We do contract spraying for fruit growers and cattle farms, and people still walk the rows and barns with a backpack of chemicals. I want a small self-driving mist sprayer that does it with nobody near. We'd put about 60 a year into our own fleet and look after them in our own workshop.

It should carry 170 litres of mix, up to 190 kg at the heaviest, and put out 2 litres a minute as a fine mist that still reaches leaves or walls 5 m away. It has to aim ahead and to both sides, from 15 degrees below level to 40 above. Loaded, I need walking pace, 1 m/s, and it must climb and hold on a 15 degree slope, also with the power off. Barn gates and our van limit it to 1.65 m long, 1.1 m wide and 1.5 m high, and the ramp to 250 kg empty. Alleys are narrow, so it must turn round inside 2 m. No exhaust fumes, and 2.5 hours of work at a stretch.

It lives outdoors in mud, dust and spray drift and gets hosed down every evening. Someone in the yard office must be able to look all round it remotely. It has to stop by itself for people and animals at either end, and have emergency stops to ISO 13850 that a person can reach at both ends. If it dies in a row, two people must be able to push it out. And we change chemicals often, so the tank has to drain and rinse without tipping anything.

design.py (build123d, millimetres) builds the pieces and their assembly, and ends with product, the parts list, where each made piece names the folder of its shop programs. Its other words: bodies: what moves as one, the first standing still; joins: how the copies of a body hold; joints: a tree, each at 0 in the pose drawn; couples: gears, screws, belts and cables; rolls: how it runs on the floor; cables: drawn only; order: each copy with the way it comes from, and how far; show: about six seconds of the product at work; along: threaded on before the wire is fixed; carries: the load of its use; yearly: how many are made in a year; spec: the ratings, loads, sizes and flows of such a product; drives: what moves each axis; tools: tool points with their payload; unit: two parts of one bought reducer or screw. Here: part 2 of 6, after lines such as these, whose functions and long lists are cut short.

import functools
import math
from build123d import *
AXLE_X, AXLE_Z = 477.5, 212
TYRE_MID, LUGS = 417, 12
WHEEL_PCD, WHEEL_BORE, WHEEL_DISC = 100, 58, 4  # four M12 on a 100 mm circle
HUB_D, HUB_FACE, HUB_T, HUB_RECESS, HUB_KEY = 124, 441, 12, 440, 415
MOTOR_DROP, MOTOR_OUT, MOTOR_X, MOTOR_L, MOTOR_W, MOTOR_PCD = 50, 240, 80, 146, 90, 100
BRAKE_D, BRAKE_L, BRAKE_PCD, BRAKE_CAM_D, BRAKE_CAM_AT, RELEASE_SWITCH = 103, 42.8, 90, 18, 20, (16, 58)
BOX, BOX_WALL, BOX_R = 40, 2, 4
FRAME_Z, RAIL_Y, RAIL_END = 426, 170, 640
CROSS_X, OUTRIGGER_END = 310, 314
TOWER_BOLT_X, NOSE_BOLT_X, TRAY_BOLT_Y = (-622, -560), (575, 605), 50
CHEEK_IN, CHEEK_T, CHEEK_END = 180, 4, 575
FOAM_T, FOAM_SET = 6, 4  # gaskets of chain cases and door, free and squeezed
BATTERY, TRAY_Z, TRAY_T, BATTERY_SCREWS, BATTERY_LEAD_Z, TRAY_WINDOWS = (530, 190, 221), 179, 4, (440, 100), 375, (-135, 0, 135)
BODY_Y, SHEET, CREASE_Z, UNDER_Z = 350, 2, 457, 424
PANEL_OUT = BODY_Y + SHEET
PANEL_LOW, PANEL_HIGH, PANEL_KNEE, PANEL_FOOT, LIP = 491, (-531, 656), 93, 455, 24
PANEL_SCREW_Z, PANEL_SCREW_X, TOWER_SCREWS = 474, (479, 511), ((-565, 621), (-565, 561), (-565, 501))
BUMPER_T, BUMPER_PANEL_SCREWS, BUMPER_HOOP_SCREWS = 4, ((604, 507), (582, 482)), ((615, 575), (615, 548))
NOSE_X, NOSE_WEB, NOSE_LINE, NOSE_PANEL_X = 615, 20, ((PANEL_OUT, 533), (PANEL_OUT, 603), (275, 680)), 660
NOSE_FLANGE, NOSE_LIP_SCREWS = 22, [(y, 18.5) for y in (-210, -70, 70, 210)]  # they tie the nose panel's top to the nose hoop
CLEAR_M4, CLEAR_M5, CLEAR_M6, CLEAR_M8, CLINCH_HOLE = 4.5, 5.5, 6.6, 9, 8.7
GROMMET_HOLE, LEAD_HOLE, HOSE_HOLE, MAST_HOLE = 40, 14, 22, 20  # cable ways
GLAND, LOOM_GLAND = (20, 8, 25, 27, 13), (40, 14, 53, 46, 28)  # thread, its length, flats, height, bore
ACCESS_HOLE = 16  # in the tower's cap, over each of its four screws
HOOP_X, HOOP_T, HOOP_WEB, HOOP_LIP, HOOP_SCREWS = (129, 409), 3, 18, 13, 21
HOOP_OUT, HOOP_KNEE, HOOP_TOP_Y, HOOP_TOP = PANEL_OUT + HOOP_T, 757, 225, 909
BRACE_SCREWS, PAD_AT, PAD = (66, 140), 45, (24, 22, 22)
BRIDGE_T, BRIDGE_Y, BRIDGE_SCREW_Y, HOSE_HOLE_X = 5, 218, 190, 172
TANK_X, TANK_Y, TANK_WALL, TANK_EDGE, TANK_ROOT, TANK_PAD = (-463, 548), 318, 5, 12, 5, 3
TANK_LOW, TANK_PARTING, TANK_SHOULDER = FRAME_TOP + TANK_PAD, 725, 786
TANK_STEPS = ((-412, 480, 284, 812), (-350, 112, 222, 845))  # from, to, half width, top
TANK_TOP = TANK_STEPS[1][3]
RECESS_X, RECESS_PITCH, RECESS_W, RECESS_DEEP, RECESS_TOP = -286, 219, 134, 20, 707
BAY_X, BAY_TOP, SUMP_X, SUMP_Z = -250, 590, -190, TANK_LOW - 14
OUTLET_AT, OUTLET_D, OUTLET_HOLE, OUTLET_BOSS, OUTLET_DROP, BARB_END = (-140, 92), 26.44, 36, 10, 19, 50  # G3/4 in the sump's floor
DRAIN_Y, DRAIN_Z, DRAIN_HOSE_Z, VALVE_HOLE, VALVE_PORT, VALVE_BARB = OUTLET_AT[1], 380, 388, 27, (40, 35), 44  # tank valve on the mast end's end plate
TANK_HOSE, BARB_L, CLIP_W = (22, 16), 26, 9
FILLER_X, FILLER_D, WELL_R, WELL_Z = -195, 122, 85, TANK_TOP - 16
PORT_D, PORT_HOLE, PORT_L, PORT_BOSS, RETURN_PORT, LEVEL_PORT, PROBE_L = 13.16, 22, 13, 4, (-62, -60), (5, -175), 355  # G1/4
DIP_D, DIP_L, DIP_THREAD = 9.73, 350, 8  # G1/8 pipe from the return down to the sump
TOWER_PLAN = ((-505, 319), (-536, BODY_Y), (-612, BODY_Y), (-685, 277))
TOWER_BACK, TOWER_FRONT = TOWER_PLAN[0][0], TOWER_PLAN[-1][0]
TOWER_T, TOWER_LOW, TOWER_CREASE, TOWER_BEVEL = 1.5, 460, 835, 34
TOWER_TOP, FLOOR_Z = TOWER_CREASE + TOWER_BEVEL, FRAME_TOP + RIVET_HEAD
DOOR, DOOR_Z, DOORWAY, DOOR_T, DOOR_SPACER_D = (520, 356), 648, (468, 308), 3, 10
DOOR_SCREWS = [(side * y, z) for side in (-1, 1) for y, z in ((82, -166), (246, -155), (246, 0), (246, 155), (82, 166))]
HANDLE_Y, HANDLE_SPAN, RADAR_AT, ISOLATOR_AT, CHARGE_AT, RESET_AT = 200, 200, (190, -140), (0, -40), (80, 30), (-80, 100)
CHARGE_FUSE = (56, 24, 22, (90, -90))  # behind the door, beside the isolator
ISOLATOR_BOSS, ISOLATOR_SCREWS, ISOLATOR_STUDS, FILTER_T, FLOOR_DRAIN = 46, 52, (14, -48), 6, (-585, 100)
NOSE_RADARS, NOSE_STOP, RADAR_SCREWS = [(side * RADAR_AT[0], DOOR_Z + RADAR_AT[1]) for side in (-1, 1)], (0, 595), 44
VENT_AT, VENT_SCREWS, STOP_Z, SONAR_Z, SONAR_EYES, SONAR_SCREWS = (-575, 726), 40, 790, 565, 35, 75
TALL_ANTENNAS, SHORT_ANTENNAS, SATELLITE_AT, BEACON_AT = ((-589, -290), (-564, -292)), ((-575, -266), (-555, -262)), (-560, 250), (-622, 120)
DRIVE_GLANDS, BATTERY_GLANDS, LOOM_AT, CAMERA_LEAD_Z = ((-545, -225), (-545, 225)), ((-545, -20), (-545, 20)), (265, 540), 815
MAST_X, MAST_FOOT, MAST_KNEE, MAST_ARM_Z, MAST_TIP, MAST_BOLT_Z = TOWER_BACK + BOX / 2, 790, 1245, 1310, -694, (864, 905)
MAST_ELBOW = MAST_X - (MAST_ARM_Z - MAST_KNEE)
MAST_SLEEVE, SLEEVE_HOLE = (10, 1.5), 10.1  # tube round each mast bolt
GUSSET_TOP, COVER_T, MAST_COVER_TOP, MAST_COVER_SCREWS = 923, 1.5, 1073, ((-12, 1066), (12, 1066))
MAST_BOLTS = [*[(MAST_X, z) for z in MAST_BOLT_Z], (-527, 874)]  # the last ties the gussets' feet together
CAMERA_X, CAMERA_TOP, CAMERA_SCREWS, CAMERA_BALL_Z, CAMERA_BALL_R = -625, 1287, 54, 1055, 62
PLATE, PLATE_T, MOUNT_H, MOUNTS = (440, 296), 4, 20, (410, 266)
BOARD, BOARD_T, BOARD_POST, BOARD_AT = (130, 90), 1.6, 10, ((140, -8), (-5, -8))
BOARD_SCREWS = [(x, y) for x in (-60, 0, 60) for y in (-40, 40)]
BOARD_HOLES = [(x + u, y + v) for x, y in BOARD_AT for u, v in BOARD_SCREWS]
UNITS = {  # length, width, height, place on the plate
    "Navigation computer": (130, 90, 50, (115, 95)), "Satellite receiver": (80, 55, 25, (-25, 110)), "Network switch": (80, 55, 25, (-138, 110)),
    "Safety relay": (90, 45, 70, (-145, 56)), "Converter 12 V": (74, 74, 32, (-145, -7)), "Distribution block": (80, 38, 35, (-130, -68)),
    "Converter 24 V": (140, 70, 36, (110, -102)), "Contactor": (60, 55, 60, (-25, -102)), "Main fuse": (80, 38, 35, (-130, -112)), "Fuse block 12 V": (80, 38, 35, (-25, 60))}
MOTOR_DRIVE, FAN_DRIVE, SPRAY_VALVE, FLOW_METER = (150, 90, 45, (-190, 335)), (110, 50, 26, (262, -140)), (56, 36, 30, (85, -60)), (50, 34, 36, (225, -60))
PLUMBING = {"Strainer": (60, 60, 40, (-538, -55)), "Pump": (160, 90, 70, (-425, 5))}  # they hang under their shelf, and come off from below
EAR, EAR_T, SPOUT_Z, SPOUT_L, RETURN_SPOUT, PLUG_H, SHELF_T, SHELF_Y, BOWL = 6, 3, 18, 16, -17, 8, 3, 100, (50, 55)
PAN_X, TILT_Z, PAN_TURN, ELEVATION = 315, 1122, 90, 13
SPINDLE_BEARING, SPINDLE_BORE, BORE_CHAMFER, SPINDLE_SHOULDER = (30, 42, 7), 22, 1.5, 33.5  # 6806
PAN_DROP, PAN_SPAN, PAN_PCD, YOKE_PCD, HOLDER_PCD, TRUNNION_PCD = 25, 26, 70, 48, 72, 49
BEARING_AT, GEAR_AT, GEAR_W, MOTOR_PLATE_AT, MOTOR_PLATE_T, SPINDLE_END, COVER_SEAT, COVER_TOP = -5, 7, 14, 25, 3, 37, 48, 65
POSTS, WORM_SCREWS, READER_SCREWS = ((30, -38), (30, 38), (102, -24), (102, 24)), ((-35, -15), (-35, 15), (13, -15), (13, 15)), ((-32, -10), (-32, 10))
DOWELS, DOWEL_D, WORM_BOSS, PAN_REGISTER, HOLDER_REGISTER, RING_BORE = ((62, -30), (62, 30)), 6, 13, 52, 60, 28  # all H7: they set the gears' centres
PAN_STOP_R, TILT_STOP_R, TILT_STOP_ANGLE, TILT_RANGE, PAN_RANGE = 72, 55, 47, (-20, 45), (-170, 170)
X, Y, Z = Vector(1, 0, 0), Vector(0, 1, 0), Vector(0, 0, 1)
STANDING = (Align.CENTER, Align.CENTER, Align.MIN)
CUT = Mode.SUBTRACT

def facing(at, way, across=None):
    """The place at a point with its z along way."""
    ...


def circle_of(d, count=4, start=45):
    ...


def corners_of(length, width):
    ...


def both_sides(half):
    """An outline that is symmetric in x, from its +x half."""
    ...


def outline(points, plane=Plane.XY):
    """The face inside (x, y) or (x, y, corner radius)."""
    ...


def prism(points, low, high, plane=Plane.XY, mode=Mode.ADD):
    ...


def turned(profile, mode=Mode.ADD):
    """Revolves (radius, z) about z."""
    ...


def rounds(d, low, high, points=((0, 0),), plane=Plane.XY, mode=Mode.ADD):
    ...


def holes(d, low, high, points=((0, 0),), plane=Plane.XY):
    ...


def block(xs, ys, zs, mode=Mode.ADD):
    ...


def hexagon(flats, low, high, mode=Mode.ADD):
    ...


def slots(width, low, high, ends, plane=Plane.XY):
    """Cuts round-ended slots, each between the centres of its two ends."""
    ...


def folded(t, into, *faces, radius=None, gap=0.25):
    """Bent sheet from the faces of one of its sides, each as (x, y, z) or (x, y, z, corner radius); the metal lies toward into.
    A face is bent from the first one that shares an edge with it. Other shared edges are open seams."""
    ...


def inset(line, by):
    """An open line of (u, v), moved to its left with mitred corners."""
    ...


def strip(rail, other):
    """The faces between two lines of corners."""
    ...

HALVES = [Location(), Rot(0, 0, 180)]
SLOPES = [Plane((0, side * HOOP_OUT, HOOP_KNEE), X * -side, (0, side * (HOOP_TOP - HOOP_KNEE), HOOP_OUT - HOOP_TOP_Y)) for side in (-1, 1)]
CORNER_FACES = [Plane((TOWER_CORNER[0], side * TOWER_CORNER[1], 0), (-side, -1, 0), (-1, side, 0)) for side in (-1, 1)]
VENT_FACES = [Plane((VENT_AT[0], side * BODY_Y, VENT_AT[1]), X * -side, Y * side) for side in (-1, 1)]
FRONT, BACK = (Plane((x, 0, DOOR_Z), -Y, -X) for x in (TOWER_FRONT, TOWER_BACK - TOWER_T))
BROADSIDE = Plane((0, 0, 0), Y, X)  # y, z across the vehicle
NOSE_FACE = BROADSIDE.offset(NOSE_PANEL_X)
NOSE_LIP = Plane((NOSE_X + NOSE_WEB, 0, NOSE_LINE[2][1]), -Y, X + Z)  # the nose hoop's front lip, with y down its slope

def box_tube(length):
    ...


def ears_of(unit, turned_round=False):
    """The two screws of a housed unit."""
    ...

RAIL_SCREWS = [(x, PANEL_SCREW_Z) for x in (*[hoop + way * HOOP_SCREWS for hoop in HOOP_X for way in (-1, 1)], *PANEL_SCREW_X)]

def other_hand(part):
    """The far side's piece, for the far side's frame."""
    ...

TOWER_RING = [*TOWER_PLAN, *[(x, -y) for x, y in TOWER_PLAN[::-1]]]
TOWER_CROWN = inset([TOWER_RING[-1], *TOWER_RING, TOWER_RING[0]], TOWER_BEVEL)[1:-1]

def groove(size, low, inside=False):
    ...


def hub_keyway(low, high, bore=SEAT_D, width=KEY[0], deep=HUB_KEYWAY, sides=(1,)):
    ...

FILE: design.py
def make_motor_stator():
    half = MOTOR_W / 2
    with BuildPart() as stator:
        prism([(u, v, 8) for u, v in circle_of(MOTOR_W * math.sqrt(2))], 0, MOTOR_L - 10)
        rounds(BRAKE_D, MOTOR_L - 10, MOTOR_L)  # steel face for the brake
        holes(26, 10, MOTOR_L, circle_of(MOTOR_PCD + 12))
        block((-18, 18), (half, half + 22), (20, 60))  # terminal box
        holes(51, 18, MOTOR_L - 18)
        holes(19.3, 0, 18)
        holes(14.3, 0, MOTOR_L)
        holes(CLEAR_M6, 0, 10, circle_of(MOTOR_PCD))
        holes(5, MOTOR_L - 10, MOTOR_L, circle_of(BRAKE_PCD, 3, 90))
    return stator.part


def make_motor_rotor():
    with BuildPart() as rotor:
        rounds(19, -38, 19)
        rounds(50, 18.2, MOTOR_L - 18.2)
        rounds(14, 0, MOTOR_L + BRAKE_L + 13)
        block((0, 12), (-3, 3), (-35, -7))  # keys
        block((0, 9), (-2.5, 2.5), (MOTOR_L + 2, MOTOR_L + 18))
    return rotor.part


def make_brake_body():
    """A closed housing that seats on the motor with an O-ring. The lever on top, behind the skirt, turns a cam that lifts the brake, and stays there, for towing."""
    r = BRAKE_D / 2
    with BuildPart() as body:
        rounds(BRAKE_D, 0, BRAKE_L)
        chamfer(body.edges().group_by(Axis.Z)[-1], 2)
        rounds(BRAKE_CAM_D, -r - 8, 3 - r, [(0, BRAKE_CAM_AT)], Plane.XZ)
        with BuildSketch(Plane.XZ.offset(-r - 8)), Locations((0, BRAKE_CAM_AT - 25)):
            SlotCenterToCenter(50, 12, rotation=90)
        extrude(amount=-4)
        holes(79, 0, 7)  # room of the friction disc
        holes(31, 0, BRAKE_L)
        holes(5.3, 0, BRAKE_L, circle_of(BRAKE_PCD, 3, 90))
        holes(3, BRAKE_L - 8, BRAKE_L, circle_of(56, 2, 0))
    return body.part


def make_release_switch():
    """It comes with the brake. The lever's cam opens both its contacts as soon as the lever leaves its rest."""
    x, top = RELEASE_SWITCH
    with BuildPart() as switch:
        block((x - 5, x + 5), (BRAKE_D / 2 - 10, top), (BRAKE_CAM_AT - 10, BRAKE_CAM_AT + 10))
        rounds(3, BRAKE_CAM_D / 2, x, [(top - 3, BRAKE_CAM_AT)], BROADSIDE)
        holes(BRAKE_D, 0, BRAKE_L)
    return switch.part


def make_brake_disc():
    with BuildPart() as disc:
        rounds(77, 0.1, 6.9)
        rounds(30, 0.1, 20)
        holes(14, 0, 20)
        hub_keyway(0, 20, 14, 5, 2.3)
    return disc.part


def make_motor_encoder():
    """A closed cap, which seals the brake's back with an O-ring."""
    with BuildPart() as encoder:
        rounds(46, 0, 17)
        prism([(-33, -6, 5), (33, -6, 5), (33, 6, 5), (-33, 6, 5)], 0, 2)
        holes(37, 1.8, 14.2)
        holes(22.4, 0, 2)
        holes(3.4, 0, 2, circle_of(56, 2, 0))
    return encoder.part


def make_motor_encoder_disc():
    with BuildPart() as disc:
        rounds(22, -8, 12)
        rounds(36, 10, 14)
        holes(13.96, -8, 14)
    return disc.part


# ---------------------------------------------------------------- Wheels
BEAD = [(101, 66), (109, 66), (113, 67.5), (120, 70.5)]  # 8 inch bead seat and flange
VALVE = facing((93, 0, 44), (-0.42, 0, 0.91))


def make_rim():
    disc = HUB_FACE - TYRE_MID
    lip = [(120, 73), (112, 70.3, 8), (108.5, 68.5, 4), (98.5, 68.5, 5)]
    with BuildPart() as rim:
        turned([*BEAD[::-1], (101, 47), (86, 40), (86, -25), (101, -42), *[(r, -z) for r, z in BEAD], *[(r, -z, *rest) for r, z, *rest in lip], (98.5, -43), (83.5, -26),
                (83.5, disc), (WHEEL_BORE / 2, disc), (WHEEL_BORE / 2, disc + WHEEL_DISC), (80, disc + WHEEL_DISC, 3), (83.5, 41.5, 4), (98.5, 48.5, 4), *lip[::-1]])
        turned([(67, disc + 1), (67, disc + WHEEL_DISC), (70, disc + WHEEL_DISC + 2.5, 2), (73, disc + WHEEL_DISC + 2.5, 2), (76, disc + WHEEL_DISC), (76, disc + 1)])  # pressed bead
        holes(13, disc, disc + WHEEL_DISC, circle_of(WHEEL_PCD, 4, 0))
        holes(11.3, -6, 12, plane=Plane(Rot(0, 0, 45) * VALVE))
    return rim.part


def make_tyre_valve():
    with BuildPart() as valve:
        turned([(0, -4), (5.65, -4), (5.65, 6), (3.8, 20), (3.8, 22), (4.6, 22), (4.6, 32, 1.5), (0, 32)])
    return valve.part


def make_tyre():
    wall = [BEAD[-1], (140, 78), (160, 79), (179, 70), (191, 46)]
    lining = [(101, 55), (120, 62), (140, 71), (159, 72), (174, 65), (184, 44)]
    across = lambda half, crown: [*half, (crown, 0), *[(r, -z) for r, z in half[::-1]]]
    with BuildPart(mode=Mode.PRIVATE) as lug:
        turned([(166, 76), (196, 79, 4), (206, 62, 40), (AXLE_Z, 30, 60), (AXLE_Z, -30), (186, -30), (184, 48), (175, 68)])
        with BuildSketch(BROADSIDE.offset(140)):  # a bar that sweeps back from the crown to the shoulder
            with BuildLine():
                ThreePointArc((-52, -9), (8, 27), (46, 84))
                Line((46, 84), (18, 84))
                ThreePointArc((18, 84), (-10, 35), (-58, 5))
                Line((-58, 5), (-52, -9))
            make_face()
        extrude(amount=80, mode=Mode.INTERSECT)
    with BuildPart() as tyre:
        with BuildSketch(Plane.XZ):
            with BuildLine():
                Spline(*across(wall, 196))
                Spline(*across(lining, 189))
                for side in (-1, 1):
                    Polyline(*[(r, side * z) for r, z in (lining[0], *BEAD)])
            make_face()
        revolve(axis=Axis.Z)
        for r, z in ((128, 76), (158, 80.5)):  # rim guard and sidewall rib
            for side in (-1, 1):
                turned([(r - 3, side * (z - 5)), (r - 1.5, side * z), (r + 1.5, side * z), (r + 3, side * (z - 5))])
        with PolarLocations(0, LUGS):
            add(lug.part)
        with PolarLocations(0, LUGS, 180 / LUGS):
            add(lug.part.mirror(Plane.XY))
    return tyre.part


# ---------------------------------------------------------------- Side panels, nose, hoops
PANEL_FALL = (PANEL_HIGH[1] - PANEL_LOW) / (PANEL_KNEE - PANEL_HIGH[0])
LOUVRE_COLUMNS = ((-507, -392, 5), (-371, -292, 4), (-272, -193, 3), (-174, -94, 2), (-73, 4, 1))  # from, to, slots
LOUVRE_PITCH, LOUVRE_W = 26.5, 5


def side_panel():
    crease = [PANEL_HIGH, (PANEL_KNEE, PANEL_LOW), (562, PANEL_LOW), (594, 523)]
    edge = inset(crease, LIP)
    edge[0], edge[-1] = (edge[0][0] + 17, edge[0][1] - 17 * PANEL_FALL), (edge[-1][0] - 10, edge[-1][1] - 10)
    root, rim = [(x, z, PANEL_OUT) for x, z in crease], [(x, z, PANEL_OUT - LIP) for x, z in edge]
    face = [(-593, PANEL_FOOT, PANEL_OUT), (-593, 652, PANEL_OUT, 22), *root, *[(x, z, PANEL_OUT) for x, z in ((597, 531), (635, 531), (635, 490), (600, PANEL_FOOT))]]
    lips = strip(root, rim)
    lips[1][2:] = [(x, PANEL_LOW + LIP, PANEL_OUT - LIP) for x in (crease[2][0] - 36, PANEL_KNEE + 11)]  # clear of the die for its neighbours
    falling = lambda x, below: (x, PANEL_HIGH[1] - below - (x - PANEL_HIGH[0]) * PANEL_FALL)
    lip_plane = lambda k: Plane(root[k], Vector(root[k + 1]) - Vector(root[k]), (Vector(root[k + 1]) - Vector(root[k])).cross(Vector(rim[k]) - Vector(root[k])))
    with BuildPart() as panel:
        add(folded(SHEET, -Z, face, *lips, gap=2))
        slots(LOUVRE_W, BODY_Y, PANEL_OUT, [(falling(a, 25 + LOUVRE_PITCH * k), falling(b, 25 + LOUVRE_PITCH * k)) for a, b, count in LOUVRE_COLUMNS for k in range(count)])
        slots(3, BODY_Y, PANEL_OUT, [((x, 481), (x + 58, 466)) for x in (182, 243, 304)])
        slots(7, -SHEET - 1, 1, [((u - 5, 16), (u + 5, 16)) for u in (92, 214, 318, 420, 522)], lip_plane(0))
        slots(7, -SHEET - 1, 1, [((u - 3, 16), (u + 3, 16)) for u in (140, 237)], lip_plane(1))
        holes(7, -SHEET - 1, 1, [(x - PANEL_KNEE, 16) for x in PANEL_SCREW_X], lip_plane(1))
        holes(5, -SHEET - 1, 1, [(21, 17)], lip_plane(2))
        holes(CLEAR_M6, BODY_Y, PANEL_OUT, [*RAIL_SCREWS, *TOWER_SCREWS])
        holes(CLINCH_HOLE, BODY_Y, PANEL_OUT, BUMPER_PANEL_SCREWS)
    return panel.part


def make_near_side_panel():
    return side_panel()


def make_far_side_panel():
    return other_hand(side_panel())


def make_bumper_bracket():
    with BuildPart() as bracket:
        prism([(600, 589, 12), (633, 589, 12), (637, 535, 8), (755, 535, 10), (755, 434, 12), (642, 434, 12), (557, 481, 12), (598, 526, 25)], 0, BUMPER_T)
        holes(CLEAR_M6, 0, BUMPER_T, BUMPER_PANEL_SCREWS + BUMPER_HOOP_SCREWS)
        holes(23, 0, BUMPER_T, [(721, 484 + 30 * k) for k in (-1, 0, 1)])
        slots(8, 0, BUMPER_T, [((645, 508), (686, 484)), ((624, 480), (667, 454))])
    return bracket.part


def arch(half_line, web, lip):
    """The corners of a hoop over the vehicle: both edges of its web, and of its two lips, which fall away at 45 degrees."""
    line = [*half_line, *[(-y, z) for y, z in half_line[::-1]]]
    return [[(way * web, y, z) for y, z in line] for way in (-1, 1)], [[(way * (web + lip), y, z) for y, z in inset(line, lip)] for way in (-1, 1)]


def make_nose_hoop():
    webs, rims = arch(NOSE_LINE, NOSE_WEB, LIP)
    slope = [Plane((0, side * PANEL_OUT, NOSE_LINE[1][1]), X * -side, (0, side, 1)) for side in (-1, 1)]
    with BuildPart() as hoop:
        add(folded(SHEET, -Y, *strip(*webs), *strip(webs[0], rims[0]), *strip(webs[1], rims[1]), gap=0.6))
        holes(CLINCH_HOLE, -PANEL_OUT, PANEL_OUT, [(x - NOSE_X, z) for x, z in BUMPER_HOOP_SCREWS], Plane.XZ)
        for plane in slope:
            slots(5, -SHEET - 1, 1, [((0, 45), (0, 65))], plane)
            holes(4, -SHEET - 1, 1, [(0, 28), (0, 82)], plane)
        for a, b, c, d in (map(Vector, strip(web, rim)[k]) for web, rim in zip(webs, rims) for k in (1, 3)):  # the sloping lips
            plane = Plane((a + b + c + d) / 4, b - a, (b - a).cross(d - a))
            slots(5, -SHEET - 1, SHEET + 1, [((-9, 0), (9, 0))], plane)
            holes(4, -SHEET - 1, SHEET + 1, [(-25, 0), (25, 0)], plane)
        slots(5, NOSE_LINE[2][1] - SHEET, NOSE_LINE[2][1], [((0, y - 20), (0, y + 20)) for y in range(-200, 201, 100)])
        holes(CLEAR_M6, -SHEET - 1, 1, NOSE_LIP_SCREWS, Plane(Pos(-NOSE_X, 0) * NOSE_LIP.location))
    return hoop.part


def radar_screws(places):
    return [(u + way * RADAR_SCREWS / 2, v) for u, v in places for way in (-1, 1)]


def make_nose_panel():
    """Screwed to the rails below and to the nose hoop above, so that it stands a palm's blow on its stop button."""
    half, top = 322, NOSE_LINE[2][1] - (NOSE_PANEL_X - NOSE_X - NOSE_WEB) - SHEET * math.sqrt(2)
    foot = [(NOSE_PANEL_X, y, FLOOR_Z) for y in (half - 30, 30 - half)]
    wall = [(NOSE_PANEL_X, side * y, z) for side in (-1, 1) for y, z in ((half - 30, FLOOR_Z), (half, FLOOR_Z + 30), (half, 590), (half - top + 590, top))[::-side]]
    flange = [*wall[3:5], *[(x - NOSE_FLANGE, y - math.copysign(12, y), z + NOSE_FLANGE, 5) for x, y, z in wall[4:2:-1]]]
    with BuildPart() as panel:
        add(folded(SHEET, -X, wall, [*foot, *[(NOSE_BOLT_X[0] - 16, y, z, 10) for _, y, z in foot[::-1]]], flange))
        holes(CLEAR_M8, FLOOR_Z, FLOOR_Z + SHEET, [(x, side * RAIL_Y) for x in NOSE_BOLT_X for side in (-1, 1)])
        holes(CLINCH_HOLE, -2 * SHEET - 1, 0, NOSE_LIP_SCREWS, NOSE_LIP)
        slots(LOUVRE_W, -SHEET, 0, [((y - 45, z), (y + 45, z)) for y in (-220, -105, 105, 220) for z in (557, 584, 611)], NOSE_FACE)
        holes(10, -SHEET, 0, NOSE_RADARS, NOSE_FACE)
        holes(CLEAR_M4, -SHEET, 0, radar_screws(NOSE_RADARS), NOSE_FACE)
        holes(22.3, -SHEET, 0, [NOSE_STOP], NOSE_FACE)  # IEC 60947-5-1 panel hole
    return panel.part


def make_hoop():
    neck = PANEL_LOW + 7
    webs, rims = arch(((HOOP_OUT, neck), (HOOP_OUT, HOOP_KNEE), (HOOP_TOP_Y, HOOP_TOP)), HOOP_WEB, HOOP_LIP)
    for rim in rims:  # the lips run out above the side panel
        rim[0], rim[-1] = (*rim[0][:2], neck + 20), (*rim[-1][:2], neck + 20)
    faces, half = strip(*webs), HOOP_WEB + HOOP_LIP
    foot = lambda y: [(half, y, neck - 10, 6), (half, y, PANEL_FOOT + 1, 10), (-half, y, PANEL_FOOT + 1, 10), (-half, y, neck - 10, 6)]
    faces[0] += foot(HOOP_OUT)
    faces[-1][2:2] = foot(-HOOP_OUT)[::-1]
    with BuildPart() as hoop:
        add(folded(HOOP_T, -Y, *faces, *strip(webs[0], rims[0]), *strip(webs[1], rims[1]), gap=0.6))
        holes(CLEAR_M6, -HOOP_OUT, HOOP_OUT, [(way * HOOP_SCREWS, PANEL_SCREW_Z) for way in (-1, 1)], Plane.XZ)
        slots(3, -HOOP_OUT, HOOP_OUT, [((-7, PANEL_SCREW_Z), (7, PANEL_SCREW_Z)), *[((0, z - 14), (0, z + 14)) for z in (548, 620, 700)]], Plane.XZ)
        holes(3.5, -HOOP_OUT, HOOP_OUT, [(0, z) for z in (584, 660, 728)], Plane.XZ)
        for plane in SLOPES:
            holes(CLINCH_HOLE, -HOOP_T - 1, 1, [(0, s) for s in BRACE_SCREWS], plane)
            slots(3, -HOOP_T - 1, 1, [((0, 88), (0, 118))], plane)
        holes(CLINCH_HOLE, HOOP_TOP - HOOP_T, HOOP_TOP, [(0, side * BRIDGE_SCREW_Y) for side in (-1, 1)])
    return hoop.part


def make_hoop_tie():
    """A cable tie round a hoop's leg, with its head behind."""
    half, back = HOOP_WEB + HOOP_LIP, HOOP_LIP + HOOP_T / math.sqrt(2)
    ring = both_sides([(half - HOOP_T / math.sqrt(2), -back), (half, -HOOP_LIP), (HOOP_WEB, 0)])
    with BuildPart() as tie:
        prism(inset([ring[-1], *ring, ring[0]], -1.2)[1:-1], -2.4, 2.4)
        prism(ring, -2.4, 2.4, mode=CUT)
        block((-4, 4), (-back - 6, -back), (-4, 4))
    return tie.part


BRACE_HOLES = [(HOOP_X[0], BRACE_SCREWS[0]), (HOOP_X[0], BRACE_SCREWS[1]), (HOOP_X[1], BRACE_SCREWS[0])]


def make_hoop_brace():
    left, right, low, high, fall = HOOP_X[0] - HOOP_WEB, HOOP_X[1] + HOOP_WEB, 26, 156, 0.31
    start, stop = left + 52, right - 44
    rows = [high - 15 - 13 * k for k in range(8)]
    with BuildPart() as brace:
        prism([(left, low, 5), (right, low, 5), (right, 80, 5), (right - 35, 80), (left + 36, high), (left, high, 5)], 0, SHEET)
        holes(CLEAR_M6, 0, SHEET, BRACE_HOLES)
        slots(6, 0, SHEET, [((start, s), (x, s - fall * (x - start))) for s in rows for x in [min(stop, start + (s - low - 10) / fall)]])
    return brace.part


def make_hoop_pad():
    with BuildPart() as pad:
        with BuildSketch():
            RectangleRounded(*PAD[:2], 3)
        extrude(amount=PAD[2])
    return pad.part


def make_tank_pad():
    with BuildPart() as pad:
        with BuildSketch():
            RectangleRounded(730, 30, 5)
        extrude(amount=TANK_PAD)
    return pad.part


BRIDGE_HOLES = [(x, side * BRIDGE_SCREW_Y) for x in HOOP_X for side in (-1, 1)]


def make_bridge():
    left, right, (valve_x, valve_y) = HOOP_X[0] - HOOP_WEB, HOOP_X[1] + HOOP_WEB, SPRAY_VALVE[3]
    about_pan = lambda points: [(PAN_X + u, v) for u, v in points]
    with BuildPart() as bridge:
        prism([(left, -BRIDGE_Y, 8), (right, -BRIDGE_Y, 8), (right, BRIDGE_Y, 8), (left, BRIDGE_Y, 8),
               (left, valve_y + 45, 5), (valve_x - 20, valve_y + 45, 8), (valve_x - 20, valve_y - 45, 8), (left, valve_y - 45, 5)], 0, BRIDGE_T)
        holes(CLEAR_M6, 0, BRIDGE_T, BRIDGE_HOLES)
        holes(PAN_REGISTER, 0, BRIDGE_T, about_pan([(0, 0)]))
        holes(DOWEL_D, 0, BRIDGE_T, about_pan([(v, u) for u, v in DOWELS]))
        holes(5, 0, BRIDGE_T, about_pan([*circle_of(PAN_PCD, 4, 0), (0, -PAN_STOP_R)]))
        holes(4, 0, BRIDGE_T, [*about_pan([(v, u) for u, v in POSTS]), *ears_of(FAN_DRIVE), *ears_of(SPRAY_VALVE, True), *ears_of(FLOW_METER, True)])
        slots(12, 0, BRIDGE_T, [((x, y), (360, y)) for x, y in ((180, -190), (255, -95), (180, 168), (180, 192))])  # none over the pan drive
        holes(LEAD_HOLE, 0, BRIDGE_T, [(HOSE_HOLE_X, valve_y)])
    return bridge.part


# ---------------------------------------------------------------- Tank
def tiers(xs, half, corner, profile, wall, radii):
    """A solid through rounded rectangles, each set in from xs and half by the profile's (inset, z), and all of them by wall; radii: for the edge at each level."""
    line = inset([(400, profile[0][1]), *profile, (400, profile[-1][1])], -wall)[1:-1]
    with BuildPart(mode=Mode.PRIVATE) as body:
        for back, z in line:
            with BuildSketch(Plane.XY.offset(z)), Locations((sum(xs) / 2, 0)):
                RectangleRounded(xs[1] - xs[0] - 2 * back, 2 * (half - back), corner - back)
        loft(ruled=True)
        for level, radius in radii.items():
            fillet(body.edges().filter_by_position(Axis.Z, line[level][1] - 0.01, line[level][1] + 0.01), radius)
    return body.part


@functools.cache
def tank_body(wall=0):
    """The tank's outside, or with a wall its inside."""
    edge, root, shoulder = TANK_EDGE - wall, TANK_ROOT + wall, (HOOP_OUT - HOOP_TOP_Y) / (HOOP_TOP - HOOP_KNEE)
    flank = [(28, TANK_LOW), (3, TANK_LOW + 25), (0, TANK_PARTING), (0.5, TANK_SHOULDER - 18), (18 * shoulder + 0.5, TANK_SHOULDER)]
    with BuildPart(mode=Mode.PRIVATE) as recess:
        for y, grow in ((TANK_Y + 10, 10), (TANK_Y - RECESS_DEEP - wall, -RECESS_DEEP - wall)):
            half = RECESS_W / 2 + grow + wall * math.sqrt(2)
            add(outline(both_sides([(half, FRAME_Z), (half, RECESS_TOP + half - RECESS_W / 2, root + 3)]), Plane.XZ.offset(y)))
        loft(ruled=True)
        fillet(recess.edges().group_by(Axis.Y)[-1].sort_by(Axis.Z)[1:], root)
    with BuildPart() as body:
        add(tiers(TANK_X, TANK_Y, 40, flank, wall, dict.fromkeys((0, 1, 3, 4), edge)))
        for (x0, x1, half, top), low in zip(TANK_STEPS, (TANK_SHOULDER, TANK_STEPS[0][3])):
            add(tiers((x0, x1), half, 45, [(-10, low - 24), (-10, low - 14), (8, low + 6), (11, top - 7), (18, top)], wall, {2: root, 3: edge, 4: edge}))
            fillet(body.edges(Select.NEW), root)
        sump = [(12, SUMP_Z), (-10, TANK_LOW + 12), (-10, TANK_LOW + 24)]  # it keys the tank between the frame's tubes
        add(tiers((SUMP_X, CROSS_X - BOX / 2 - 4), RAIL_Y - BOX / 2 - 4, 40, sump, wall, {0: edge}))
        fillet(body.edges(Select.NEW), root)
        with Locations(*[Pos(RECESS_X + RECESS_PITCH * k, 0) * half for k in range(4) for half in HALVES]):
            add(recess.part, mode=CUT)
        fillet(body.edges(Select.NEW), edge)
        prism([(TOWER_BACK, FRAME_Z), (TOWER_BACK, BAY_TOP + wall), (BAY_X + wall, BAY_TOP + wall, 25 + wall), (BAY_X + wall, FRAME_Z)], -BODY_Y, BODY_Y, Plane.XZ, CUT)
        fillet(body.edges(Select.NEW), edge - 2)
        r, floor = WELL_R + wall * math.tan(math.pi / 8), WELL_Z - wall
        with BuildPart(mode=Mode.PRIVATE) as well:
            turned([(0, floor), (r, floor, root), (r + 30, floor + 30), (0, floor + 30)])
        add(Pos(FILLER_X, 0, 0) * well.part, mode=CUT)
        fillet(body.edges(Select.NEW), edge)
    return body.part


def make_tank():
    """It holds 188 litres to the filler and is filled to 170, which is 190 kg of the heaviest mix. All its fittings are spin-welded on from outside."""
    with BuildPart() as tank:
        add(tank_body())
        with BuildSketch(Plane.XY.offset(TANK_PARTING)), Locations((sum(TANK_X) / 2, 0)):  # the mould's seam
            RectangleRounded(TANK_X[1] - TANK_X[0] + 1, 2 * TANK_Y + 1, 40.5)
        extrude(amount=1, both=True)
        add(tank_body(TANK_WALL), mode=CUT)
        holes(FILLER_D, WELL_Z - 10, WELL_Z, [(FILLER_X, 0)])
        holes(PORT_HOLE, TANK_TOP - 10, TANK_TOP, [RETURN_PORT, LEVEL_PORT])
        holes(OUTLET_HOLE, SUMP_Z, SUMP_Z + 10, [OUTLET_AT])
    return tank.part


def make_lid_ring():
    with BuildPart() as ring:
        turned([(57, -8), (FILLER_D / 2 - 0.1, -8), (FILLER_D / 2 - 0.1, 0), (76, 0), (76, 4), (66, 4), (66, 10), (59, 10), (59, -2), (57, -2)])
    return ring.part


def make_weld_boss(thread, hole, inside, outside):
    """A threaded boss with a pilot in the tank's wall and a flange that is spin-welded to it."""
    with BuildPart() as boss:
        rounds(hole - 0.2, -inside, outside)
        rounds(hole + 12, 0, 4)
        holes(thread, -inside, outside)
    return boss.part


def make_lid():
    with BuildPart() as lid:
        turned([(0, 12), (55, 12), (55, 1), (59, 1), (59, 10), (67, 10), (67, 15, 2), (0, 15)])
        for angle in (0, 60, 120):
            with Locations(Location((0, 0, 15), (0, 0, angle))):
                Box(120, 5, 4)
        rounds(22, -6, 12)  # breather: a ball lets air in and shuts against liquid
        holes(3, -6, 20)
    return lid.part


def make_filler_basket():
    with BuildPart() as basket:
        turned([(0, -110), (46, -110), (54, -2), (58.5, -2), (58.5, 0), (52.5, 0), (44.5, -108), (0, -108)])
        holes(8, -110, -108, circle_of(60, 12) + circle_of(30, 6))
    return basket.part


def barb(tip):
    """A spigot for the tank's hose, from its tip at this place along z: two ridges, and behind them a seat for the clip."""
    r = TANK_HOSE[1] / 2
    with BuildPart(mode=Mode.PRIVATE) as spigot:
        turned([(0, 0), (r - 0.4, 0), (r + 0.8, 6), (r + 0.2, 6), (r + 0.8, 12), (r + 0.2, 12), (r + 0.2, BARB_L), (0, BARB_L)])
    add(tip * spigot.part)


ELBOW_TIP, VALVE_TIP = facing((BARB_END, 0, OUTLET_DROP), -X, -Y), Pos(0, 0, -VALVE_BARB)


def make_outlet_elbow():
    along = Plane((0, 0, OUTLET_DROP), Y, X)
    with BuildPart() as elbow:
        rounds(OUTLET_D, -PORT_L, 0)
        hexagon(30, 0, 6)
        rounds(22, 6, OUTLET_DROP)
        rounds(24, -12, BARB_END - BARB_L, plane=along)
        barb(ELBOW_TIP)
        holes(13, -PORT_L, OUTLET_DROP)
        holes(12.5, -7, BARB_END, plane=along)
    return elbow.part


def make_tank_hose():
    """It falls all the way from the sump to the tank valve: under the cross tube and through the bulkhead."""
    start, end = OUTLET_AT[0] - BARB_END + BARB_L - 1, -CHEEK_END + VALVE_BARB - BARB_L + 1
    high, under = SUMP_Z - OUTLET_BOSS - OUTLET_DROP, FRAME_Z - TANK_HOSE[0] / 2 - 2
    with BuildPart() as hose:
        with BuildLine(Plane.XZ):
            FilletPolyline((start, high), (-210, high), (-262, under), (-295, under), (-360, DRAIN_HOSE_Z), (-410, DRAIN_HOSE_Z), (-490, DRAIN_Z), (end, DRAIN_Z), radius=70)
        with BuildSketch(BROADSIDE.offset(start)), Locations((0, high)):
            Circle(TANK_HOSE[0] / 2)
            Circle(TANK_HOSE[1] / 2, mode=CUT)
        sweep()
    return hose.part


def make_hose_clip():
    """DIN 3017, drawn tight, with its screw along y."""
    r, screw = TANK_HOSE[0] / 2 - 0.2, Plane((TANK_HOSE[0] / 2 + 5, 0, 0), X, Y)
    with BuildPart() as clip:
        rounds(2 * r + 1.4, -CLIP_W / 2, CLIP_W / 2)
        block((r - 1, r + 5), (-7, 7), (-5.5, 5.5))
        rounds(9, -7, 7, plane=screw)
        prism(circle_of(8, 6), 7, 14, screw)
        holes(2 * r, -CLIP_W, CLIP_W)
    return clip.part


def make_tank_valve():
    """A three-way ball valve on a G3/4 bulkhead: to the pump, shut, or to the drain spout that points down."""
    reach, along = VALVE_PORT
    with BuildPart() as valve:
        barb(VALVE_TIP)
        rounds(OUTLET_D, BARB_L - VALVE_BARB, 0)
        rounds(44, 0, 5)
        hexagon(32, 5, 55)
        rounds(12, 0, 26, [(0, along)], BROADSIDE)
        block((24, 28), (-7, 7), (22, 80))  # lever
        rounds(17, -45, 0, [(0, along)], Plane.XZ)  # drain
        rounds(16, -reach, 0, [(0, along)], BROADSIDE)  # to the pump
        holes(12.5, -VALVE_BARB, along + 7)
        holes(12, -45, -10, [(0, along)], Plane.XZ)
        holes(10.2, -reach, 14 - reach, [(0, along)], BROADSIDE)
        holes(7, -reach, 0, [(0, along)], BROADSIDE)
    return valve.part


def make_elbow(probe=0):
    """A G1/4 push-in elbow with its tube along +x; with a probe, the level sensor."""
    along = Plane((0, 0, 14), Y, X)
    with BuildPart() as elbow:
        rounds(PORT_D, -PORT_L, 0)
        hexagon(17, 0, 5)
        rounds(17, 5, 14)
        rounds(18, -9, 27, plane=along)
        if probe:
            rounds(10, -probe, 0)
            rounds(13, 27, 46, plane=along)
        else:
            holes(DIP_D, -PORT_L, DIP_THREAD + 2 - PORT_L)
            holes(7, -PORT_L, 14)
            holes(10.2, -3, 27, plane=along)
    return elbow.part


def make_eductor():
    """On an elbow at the dip pipe's foot. Its jet draws four times its own flow through the windows and drives it along the sump's floor."""
    along = Plane((0, 0, -12), Y, X)
    with BuildPart() as eductor:
        rounds(15, -12, DIP_THREAD)
        rounds(17.5, -9, 50, plane=along)
        holes(DIP_D, -2, DIP_THREAD)
        holes(6, -12, 0)
        holes(6, -4, 14, plane=along)
        holes(2.5, 14, 20, plane=along)  # nozzle
        block((20, 29), (-9, 9), (-17, -7), CUT)  # windows
        holes(8, 29, 50, plane=along)
    return eductor.part

def housed(length, width, height, fins=0, plugs=None):
    """A bought unit: its case with two ears, and plugs on its top: one at each end, or at these points."""
    plugs = [(way * (length / 2 - 14), 0) for way in (-1, 1)] if plugs is None else plugs
    with BuildPart() as unit:
        with BuildSketch():
            RectangleRounded(length, width, 4)
        extrude(amount=height)
        chamfer(unit.faces().sort_by(Axis.Z)[-1].edges(), 1.5)
        with BuildSketch():
            RectangleRounded(length + 4 * EAR, min(width - 8, 40), 3)
        extrude(amount=EAR_T)
        holes(CLEAR_M4, 0, EAR_T, [(way * (length / 2 + EAR), 0) for way in (-1, 1)])
        if fins:
            with Locations((0, 0, height)), GridLocations(1, width / (fins + 1), 1, fins):
                Box(length - 56, width / (fins + 1) / 2, 16, mode=CUT)
        if plugs:
            rounds(15, height - 2, height + PLUG_H, plugs)
    return unit.part


def spout(plane, reach, tube=10):
    """A push-in port for a tube, with its bore from the plane's origin."""
    rounds(tube + 6, reach - SPOUT_L - 1, reach, plane=plane)
    holes(tube + 0.2, reach - SPOUT_L + 2, reach, plane=plane)
    holes(0.7 * tube, 0, reach, plane=plane)


def wetted(length, width, height, inlet=10, outlet=10):
    """A bought unit of the liquid path: two ears, a port to each side and a bore between them."""
    with BuildPart() as unit:
        add(housed(length, width, height, plugs=()))
        for way, tube in ((Y, inlet), (-Y, outlet)):
            spout(Plane((0, 0, SPOUT_Z), X, way), width / 2 + SPOUT_L, tube)
    return unit.part


def make_strainer():
    length, width, height, _ = PLUMBING["Strainer"]
    with BuildPart() as strainer:
        add(wetted(length, width, height))
        turned([(0, height), (BOWL[0] / 2, height), (BOWL[0] / 2, height + BOWL[1], 8), (0, height + BOWL[1])])  # the bowl, which unscrews
    return strainer.part


def make_spray_valve():
    with BuildPart() as valve:
        add(wetted(*SPRAY_VALVE[:3], outlet=6))
        spout(Plane((RETURN_SPOUT, 0, SPOUT_Z), X, Y), SPRAY_VALVE[1] / 2 + SPOUT_L)  # return to the tank
        rounds(18, SPRAY_VALVE[2] - 2, SPRAY_VALVE[2] + 14, [(RETURN_SPOUT, 0)])  # pressure regulator, which spills into the return
    return valve.part


def make_pump():
    length, width, height, _ = PLUMBING["Pump"]
    lying = Plane((0, 0, height / 2 + 2), Y, X)
    with BuildPart() as pump:
        add(housed(length, width - 20, 8, plugs=()))
        block((-length / 2, 45 - length / 2), (14 - width / 2, width / 2 - 14), (4, height))
        rounds(height - 8, 45 - length / 2, length / 2, plane=lying)
        for way in (Y, -Y):
            spout(Plane((20 - length / 2, 0, SPOUT_Z), X, way), width / 2)
    return pump.part


def make_battery():
    with BuildPart() as battery:
        Box(*BATTERY, align=STANDING)
        fillet(battery.edges().filter_by(Axis.Z), 8)
        chamfer(battery.faces().sort_by(Axis.Z)[-1].edges(), 3)
        rounds(34, -BATTERY[0] / 2 - 6, 0, [(0, BATTERY_LEAD_Z - TRAY_Z)], BROADSIDE)  # socket
        rounds(30, -BATTERY[0] / 2 - 6, 0, [(45, BATTERY_LEAD_Z - TRAY_Z)], BROADSIDE)  # screw cap of the fuse
        holes(8, 0, 16, corners_of(*BATTERY_SCREWS))
    return battery.part


# ---------------------------------------------------------------- Tower
def make_tower_shell():
    with BuildPart() as shell:
        add(folded(TOWER_T, -X, *strip([(x, y, TOWER_LOW) for x, y in TOWER_RING], [(x, y, TOWER_CREASE) for x, y in TOWER_RING])))
        with BuildSketch(FRONT):
            RectangleRounded(*DOORWAY, 15)
        extrude(amount=-TOWER_T, mode=CUT)
        holes(CLINCH_HOLE, -TOWER_T, 0, DOOR_SCREWS, FRONT)
        holes(CLINCH_HOLE, -BODY_Y, BODY_Y, TOWER_SCREWS, Plane.XZ)
        for plane in VENT_FACES:
            holes(44, -TOWER_T, 0, plane=plane)
            holes(CLEAR_M4, -TOWER_T, 0, corners_of(VENT_SCREWS, VENT_SCREWS), plane)
        for plane in CORNER_FACES:
            holes(23, -TOWER_T - 1, 1, [(0, SONAR_Z + way * SONAR_EYES / 2) for way in (-1, 1)], plane)
            holes(CLEAR_M4, -TOWER_T - 1, 1, [(0, SONAR_Z + way * SONAR_SCREWS / 2) for way in (-1, 1)], plane)
        holes(22.3, -TOWER_T - 1, 1, [(0, STOP_Z)], CORNER_FACES[0])  # IEC 60947-5-1 panel hole
    return shell.part


def make_tower_back():
    half, low = TOWER_PLAN[0][1] - TOWER_T / math.sqrt(2), FLOOR_Z - DOOR_Z
    with BuildPart() as back:
        prism(both_sides([(half, TOWER_CREASE - DOOR_Z), (half, low)]), -TOWER_T, 0)
        holes(CLEAR_M6, -TOWER_T, 0, corners_of(*MOUNTS))
        holes(LOOM_GLAND[0] + 0.3, -TOWER_T, 0, [(-LOOM_AT[0], LOOM_AT[1] - DOOR_Z)])
        holes(LEAD_HOLE, -TOWER_T, 0, [(0, CAMERA_LEAD_Z - DOOR_Z)])
    return back.part


def make_tower_floor():
    with BuildPart() as floor:
        prism([(*p, 3) for p in inset(TOWER_RING, TOWER_T)[1:-1]] + [(TOWER_BACK - TOWER_T, side * (TOWER_PLAN[0][1] + TOWER_T - TOWER_T * math.sqrt(2))) for side in (-1, 1)], 0, SHEET)
        holes(CLEAR_M8, 0, SHEET, [(x, side * RAIL_Y) for x in TOWER_BOLT_X for side in (-1, 1)])
        holes(GLAND[0] + 0.3, 0, SHEET, DRIVE_GLANDS + BATTERY_GLANDS)
        holes(LEAD_HOLE, 0, SHEET, [FLOOR_DRAIN])
    return floor.part


def make_tower_cap():
    """Its eight corner seams are welded shut and dressed, like the seam to the shell."""
    top, low = [(x, y, TOWER_TOP) for x, y in TOWER_CROWN], [(x, y, TOWER_CREASE + 1.1) for x, y in inset([TOWER_RING[-1], *TOWER_RING, TOWER_RING[0]], 0.1)[1:-1]]
    with BuildPart() as cap:
        add(folded(TOWER_T, -Z, top, *strip(top + top[:1], low + low[:1])))
        holes(6.5, TOWER_TOP - TOWER_T, TOWER_TOP, [*TALL_ANTENNAS, *SHORT_ANTENNAS, SATELLITE_AT])  # SMA bulkheads
        holes(ACCESS_HOLE, TOWER_TOP - TOWER_T, TOWER_TOP, [(x, side * RAIL_Y) for x in TOWER_BOLT_X for side in (-1, 1)])
        holes(12.5, TOWER_TOP - TOWER_T, TOWER_TOP, [BEACON_AT])
    return cap.part


def make_mast_gusset():
    crown = TOWER_BACK - TOWER_BEVEL
    with BuildPart() as gusset:
        prism([(crown, TOWER_TOP), (crown, TOWER_TOP + 10), (TOWER_BACK - 2, GUSSET_TOP), (MAST_X + 19, GUSSET_TOP, 4), (MAST_X + 19, 850, 10), (TOWER_BACK + 10, TOWER_CREASE + 1.1),
               (TOWER_BACK - 0.1, TOWER_CREASE + 1.1)], 0, HOOP_T)
        holes(CLEAR_M6, 0, HOOP_T, MAST_BOLTS)
        holes(7, 0, HOOP_T, [(MAST_X, sum(MAST_BOLT_Z) / 2)])
    return gusset.part


HANDLE_HOLES = corners_of(2 * HANDLE_Y, HANDLE_SPAN)
RADARS = [(side * RADAR_AT[0], RADAR_AT[1]) for side in (-1, 1)]
RADAR_HOLES, ISOLATOR_HOLES = radar_screws(RADARS), [(ISOLATOR_AT[0] + u, ISOLATOR_AT[1] + v) for u, v in corners_of(ISOLATOR_SCREWS, ISOLATOR_SCREWS)]


def make_tower_door():
    with BuildPart() as door:
        with BuildSketch():
            RectangleRounded(*DOOR, 12)
        extrude(amount=DOOR_T)
        holes(CLEAR_M6, 0, DOOR_T, DOOR_SCREWS + HANDLE_HOLES)
        holes(CLEAR_M4, 0, DOOR_T, RADAR_HOLES + ISOLATOR_HOLES + ears_of(CHARGE_FUSE))
        holes(10, 0, DOOR_T, RADARS)
        holes(22.3, 0, DOOR_T, [CHARGE_AT, RESET_AT])  # IEC 60947-5-1 panel holes
        holes(ISOLATOR_BOSS + 0.5, 0, DOOR_T, [ISOLATOR_AT])
    return door.part


def make_door_gasket():
    with BuildPart() as gasket:
        with BuildSketch():
            RectangleRounded(*DOOR, 12)
            RectangleRounded(*DOORWAY, 15, mode=CUT)
        extrude(amount=FOAM_T)
        holes(DOOR_SPACER_D, 0, FOAM_T, DOOR_SCREWS)
    return gasket.part


def make_equipment_plate():
    with BuildPart() as plate:
        with BuildSketch():
            RectangleRounded(*PLATE, 10)
        extrude(amount=-PLATE_T)
        holes(CLEAR_M6, -PLATE_T, 0, corners_of(*MOUNTS))
        holes(4, -PLATE_T, 0, [p for unit in UNITS.values() for p in ears_of(unit)])
        holes(3, -PLATE_T, 0, BOARD_HOLES)
    return plate.part


def make_controller_board():
    with BuildPart() as board:
        Box(*BOARD, BOARD_T, align=STANDING)
        holes(3.2, 0, BOARD_T, BOARD_SCREWS)
    return board.part


def make_vent_screen():
    with BuildPart() as screen:
        with BuildSketch():
            RectangleRounded(58, 56, 3)
        extrude(amount=1)
        holes(CLEAR_M4, 0, 1, corners_of(VENT_SCREWS, VENT_SCREWS))
        holes(3, 0, 1, corners_of(50, 48))
        holes(3, 0, 1, [p for p in ((4.4 * (i + j % 2 / 2), 3.8 * j) for i in range(-5, 6) for j in range(-5, 6)) if math.hypot(*p) < 20])
    return screen.part


def make_vent_fan():
    with BuildPart() as fan:
        with BuildSketch():
            RectangleRounded(50, 50, 4)
            Circle(23.6, mode=CUT)
            Circle(12.5)
            with PolarLocations(18, 7):
                Rectangle(14, 4, rotation=20)
        extrude(amount=10)
        holes(4, 0, 10, corners_of(VENT_SCREWS, VENT_SCREWS))
    return fan.part


def make_vent_filter():
    with BuildPart() as frame:
        with BuildSketch():
            RectangleRounded(54, 54, 4)
            Circle(22, mode=CUT)
            with GridLocations(4, 1, 11, 1):
                Rectangle(1, 48)
        extrude(amount=FILTER_T)
        holes(CLEAR_M4, 0, FILTER_T, corners_of(VENT_SCREWS, VENT_SCREWS))
    return frame.part


def make_stop_guard():
    with BuildPart() as guard:
        turned([(11.2, 0), (33, 0), (31, 18, 1), (28, 18, 1), (27, 2), (11.2, 2)])
        rounds(15, 0, 18, circle_of(68, 2, 90))
        holes(6, 0, 18, circle_of(70, 2, 90))  # for a lockout padlock
    return guard.part


def make_stop_body():
    with BuildPart() as body:
        rounds(29.5, 0, 11)
        rounds(22, -13, 0)
        holes(18.3, 5, 11)
    return body.part


def make_stop_head():
    with BuildPart() as head:
        turned([(0, 5), (9, 5), (9, 20), (20, 20, 1.5), (20, 39, 9), (0, 39)])
    return head.part


def make_reset_head():
    with BuildPart() as head:
        turned([(0, 5), (9, 5), (9, 11, 0.8), (0, 11)])
    return head.part


def make_stop_contacts():
    with BuildPart() as contacts:
        block((-14.75, 14.75), (-14.75, 14.75), (-15, 0))
        block((-10, 10), (-19, 19), (-43, -15))
        holes(22, -12, 0)
    return contacts.part


def make_isolator():
    """Mounted behind the door on four screws, with two M8 studs for the battery lead's lugs."""
    apart, lugs = ISOLATOR_STUDS
    with BuildPart() as switch:
        with BuildSketch():
            RectangleRounded(66, 66, 6)
        extrude(amount=-8)
        rounds(56, lugs + 8, 0)
        rounds(8, lugs - 6, lugs + 8, [(-apart, 0), (apart, 0)])
        rounds(ISOLATOR_BOSS, 0, 11)
        block((-5, 5), (-22, 22), (11, 29))
        holes(4, -8, 0, corners_of(ISOLATOR_SCREWS, ISOLATOR_SCREWS))
    return switch.part


def make_charge_socket():
    with BuildPart() as socket:
        turned([(0, -28), (11, -28), (11, 0), (17, 0), (17, 16, 3), (0, 16)])
    return socket.part


def make_sonar():
    with BuildPart() as sonar:
        block((-16, 16), (-45, 45), (-22, 0))
        rounds(22, 0, 7, [(0, way * SONAR_EYES / 2) for way in (-1, 1)])
        chamfer(sonar.edges().group_by(Axis.Z)[-1], 2)
        holes(4, -10, 0, [(0, way * SONAR_SCREWS / 2) for way in (-1, 1)])
    return sonar.part


def make_radar():
    with BuildPart() as radar:
        Box(66, 56, 19, align=STANDING)
        fillet(radar.edges().filter_by(Axis.Z), 6)
        chamfer(radar.faces().sort_by(Axis.Z)[-1].edges(), 2)
        holes(4, 0, 10, radar_screws([(0, 0)]))
    return radar.part


def make_handle():
    half, high, bend = HANDLE_SPAN / 2, 36, 22
    with BuildPart() as handle:
        with BuildLine(Plane.YZ):
            FilletPolyline((-half, 0), (-half, high), (half, high), (half, 0), radius=bend)
        with BuildSketch(), Locations((0, -half)):
            Circle(9.5)
        sweep()
        holes(6, 0, 13, [(0, -half), (0, half)])
    return handle.part


def make_antenna(high, foot, tip):
    with BuildPart() as antenna:
        turned([(0, -8), (3.175, -8), (3.175, 0), (5, 0), (5, 10), (foot / 2, 12), (foot / 2, high / 4), (tip / 2, high, tip / 3), (0, high)])
    return antenna.part


def make_satellite_antenna():
    with BuildPart() as antenna:
        turned([(0, -8), (3.175, -8), (3.175, 0), (11, 0), (11, 70), (14, 76), (14, 120), (6, 144, 4), (0, 144)])
    return antenna.part


def make_beacon_base():
    with BuildPart() as base:
        turned([(0, -12), (6, -12), (6, 0), (17, 0), (17, 12), (12, 20), (12, 34), (14, 36), (14, 46), (0, 46)])
    return base.part


def make_beacon_lens():
    with BuildPart() as lens:
        turned([(0, 46), (14, 46), (13, 104, 4), (0, 104)])
    return lens.part


# ---------------------------------------------------------------- Mast and camera
MITRE = 22.5
MAST_POST_L, MAST_KNEE_L, MAST_ARM_L = MAST_KNEE - MAST_FOOT, (MAST_ARM_Z - MAST_KNEE) * math.sqrt(2), MAST_ELBOW - MAST_TIP


def mitred(length, start, end):
    """A length of the mast's tube from z = 0; its ends are cut at these angles, long side at +x."""
    rise = lambda angle: BOX * math.tan(math.radians(angle))
    with BuildPart() as tube:
        with Locations((0, 0, length / 2)):
            add(box_tube(length + BOX))
        prism([(-BOX, rise(start)), (BOX, -rise(start)), (BOX, length + rise(end)), (-BOX, length - rise(end))], -BOX, BOX, Plane.XZ, Mode.INTERSECT)
    return tube.part


def make_mast_post():
    with BuildPart() as post:
        add(mitred(MAST_POST_L, 0, MITRE))
        holes(SLEEVE_HOLE, -BOX, BOX, [(0, z - MAST_FOOT) for z in MAST_BOLT_Z], Plane.XZ)
        holes(MAST_HOLE, -BOX, 0, [(0, CAMERA_LEAD_Z - MAST_FOOT)], BROADSIDE)
        holes(3, -BOX, BOX, [(x, z - MAST_FOOT) for x, z in MAST_COVER_SCREWS], Plane.XZ)
    return post.part


def make_mast_cover():
    with BuildPart() as cover:
        prism(both_sides([(BOX / 2 - 1, GUSSET_TOP + 1, 2), (BOX / 2 - 1, MAST_COVER_TOP, 2)]), 0, COVER_T)
        holes(3.4, 0, COVER_T, MAST_COVER_SCREWS)
    return cover.part


def make_mast_sleeve():
    return make_sleeve(MAST_SLEEVE[0], MAST_SLEEVE[0] - 2 * MAST_SLEEVE[1], BOX)


def make_mast_knee():
    return mitred(MAST_KNEE_L, MITRE, MITRE)


def make_mast_arm():
    with BuildPart() as arm:
        add(mitred(MAST_ARM_L, MITRE, 0))
        holes(MAST_HOLE, -BOX, 0, [(0, MAST_ELBOW - CAMERA_X)], BROADSIDE)
    return arm.part


def make_camera_plate():
    with BuildPart() as plate:
        with BuildSketch():
            RectangleRounded(84, 84, 12)
        extrude(amount=MAST_ARM_Z - BOX / 2 - CAMERA_TOP)
        holes(22, 0, BOX)
        holes(CLEAR_M5, 0, BOX, corners_of(CAMERA_SCREWS, CAMERA_SCREWS))
    return plate.part


def make_tube_cap():
    with BuildPart() as cap:
        prism([(u, v, BOX_R + 1.8) for u, v in circle_of((BOX + 3.6) * math.sqrt(2))], -22, 4)
        fillet(cap.faces().sort_by(Axis.Z)[-1].edges(), 1.5)
        prism([(u, v, BOX_R) for u, v in circle_of((BOX - 0.06) * math.sqrt(2))], -22, 0, mode=CUT)
    return cap.part


def make_tube_plug():
    with BuildPart() as plug:
        prism([(u, v, BOX_R) for u, v in circle_of((BOX - 0.4) * math.sqrt(2))], 0, 4)
        prism([(u, v, BOX_R - BOX_WALL) for u, v in circle_of((BOX - 2 * BOX_WALL + 0.06) * math.sqrt(2))], -14, 0)
        block((-15, 15), (-15, 15), (-14, 0), CUT)
    return plug.part


BALL_DROP, DOME_RIM = CAMERA_BALL_Z - CAMERA_TOP, -166


def make_camera_housing():
    with BuildPart() as housing:
        with BuildSketch(Plane.XZ):
            with BuildLine():
                Polyline((31, -46), (31, -5), (46, -5), (46, 0), (0, 0), (0, DOME_RIM + 40), (30.3, DOME_RIM + 40), (30.3, DOME_RIM + 30), (25.3, DOME_RIM + 30),
                         (25.3, DOME_RIM + 8), (80, DOME_RIM + 8), (80, DOME_RIM), (84, DOME_RIM))
                Spline((84, DOME_RIM), (81, -135), (72, -104), (54, -73), (31, -46))
            make_face()
        revolve(axis=Axis.Z)
        groove((59, 1.2), -45)  # seam of the neck
        with PolarLocations(31, 4), Locations((0, 0, -14)):  # slits of the neck's collar
            Box(4, 3, 12, mode=CUT)
        holes(7, 50, 70, [(0, -73)], Plane.XZ.rotated((0, 0, -25)))  # a sunk screw in the shoulder
        holes(CLEAR_M5, -5, 0, corners_of(CAMERA_SCREWS, CAMERA_SCREWS))
    return housing.part


def make_camera_fork():
    r = CAMERA_BALL_R
    with BuildPart() as fork:
        turned([(0, DOME_RIM + 39.7), (30, DOME_RIM + 39.7), (30, DOME_RIM + 30.3), (25, DOME_RIM + 30.3), (25, DOME_RIM + 7.5), (78, DOME_RIM + 7.5), (78, DOME_RIM),
                (62, BALL_DROP + 30), (r + 1, BALL_DROP), (0, BALL_DROP)])
        with Locations((0, 0, BALL_DROP)):
            Sphere(r + 0.5)
        holes(2 * r + 2, -45.5, 45.5, [(0, BALL_DROP)], Plane.XZ)
        holes(20.4, -55, 55, [(0, BALL_DROP)], Plane.XZ)
    return fork.part


def make_camera_ball():
    with BuildPart() as ball:
        Sphere(CAMERA_BALL_R)
        block((-70, 70), (-45, 45), (-70, 70), Mode.INTERSECT)
        rounds(20, -54, 54, plane=Plane.XZ)
        block((-70, -52), (-45, 45), (-70, 70), CUT)  # window
        holes(34, -53, -49, plane=BROADSIDE)  # lens
        holes(9, -53, -50, circle_of(50, 6, 0), BROADSIDE)  # infrared lamps
    return ball.part


# ---------------------------------------------------------------- Pan and tilt
BEARING_END, GEAR_END = BEARING_AT + SPINDLE_BEARING[2], GEAR_AT + GEAR_W
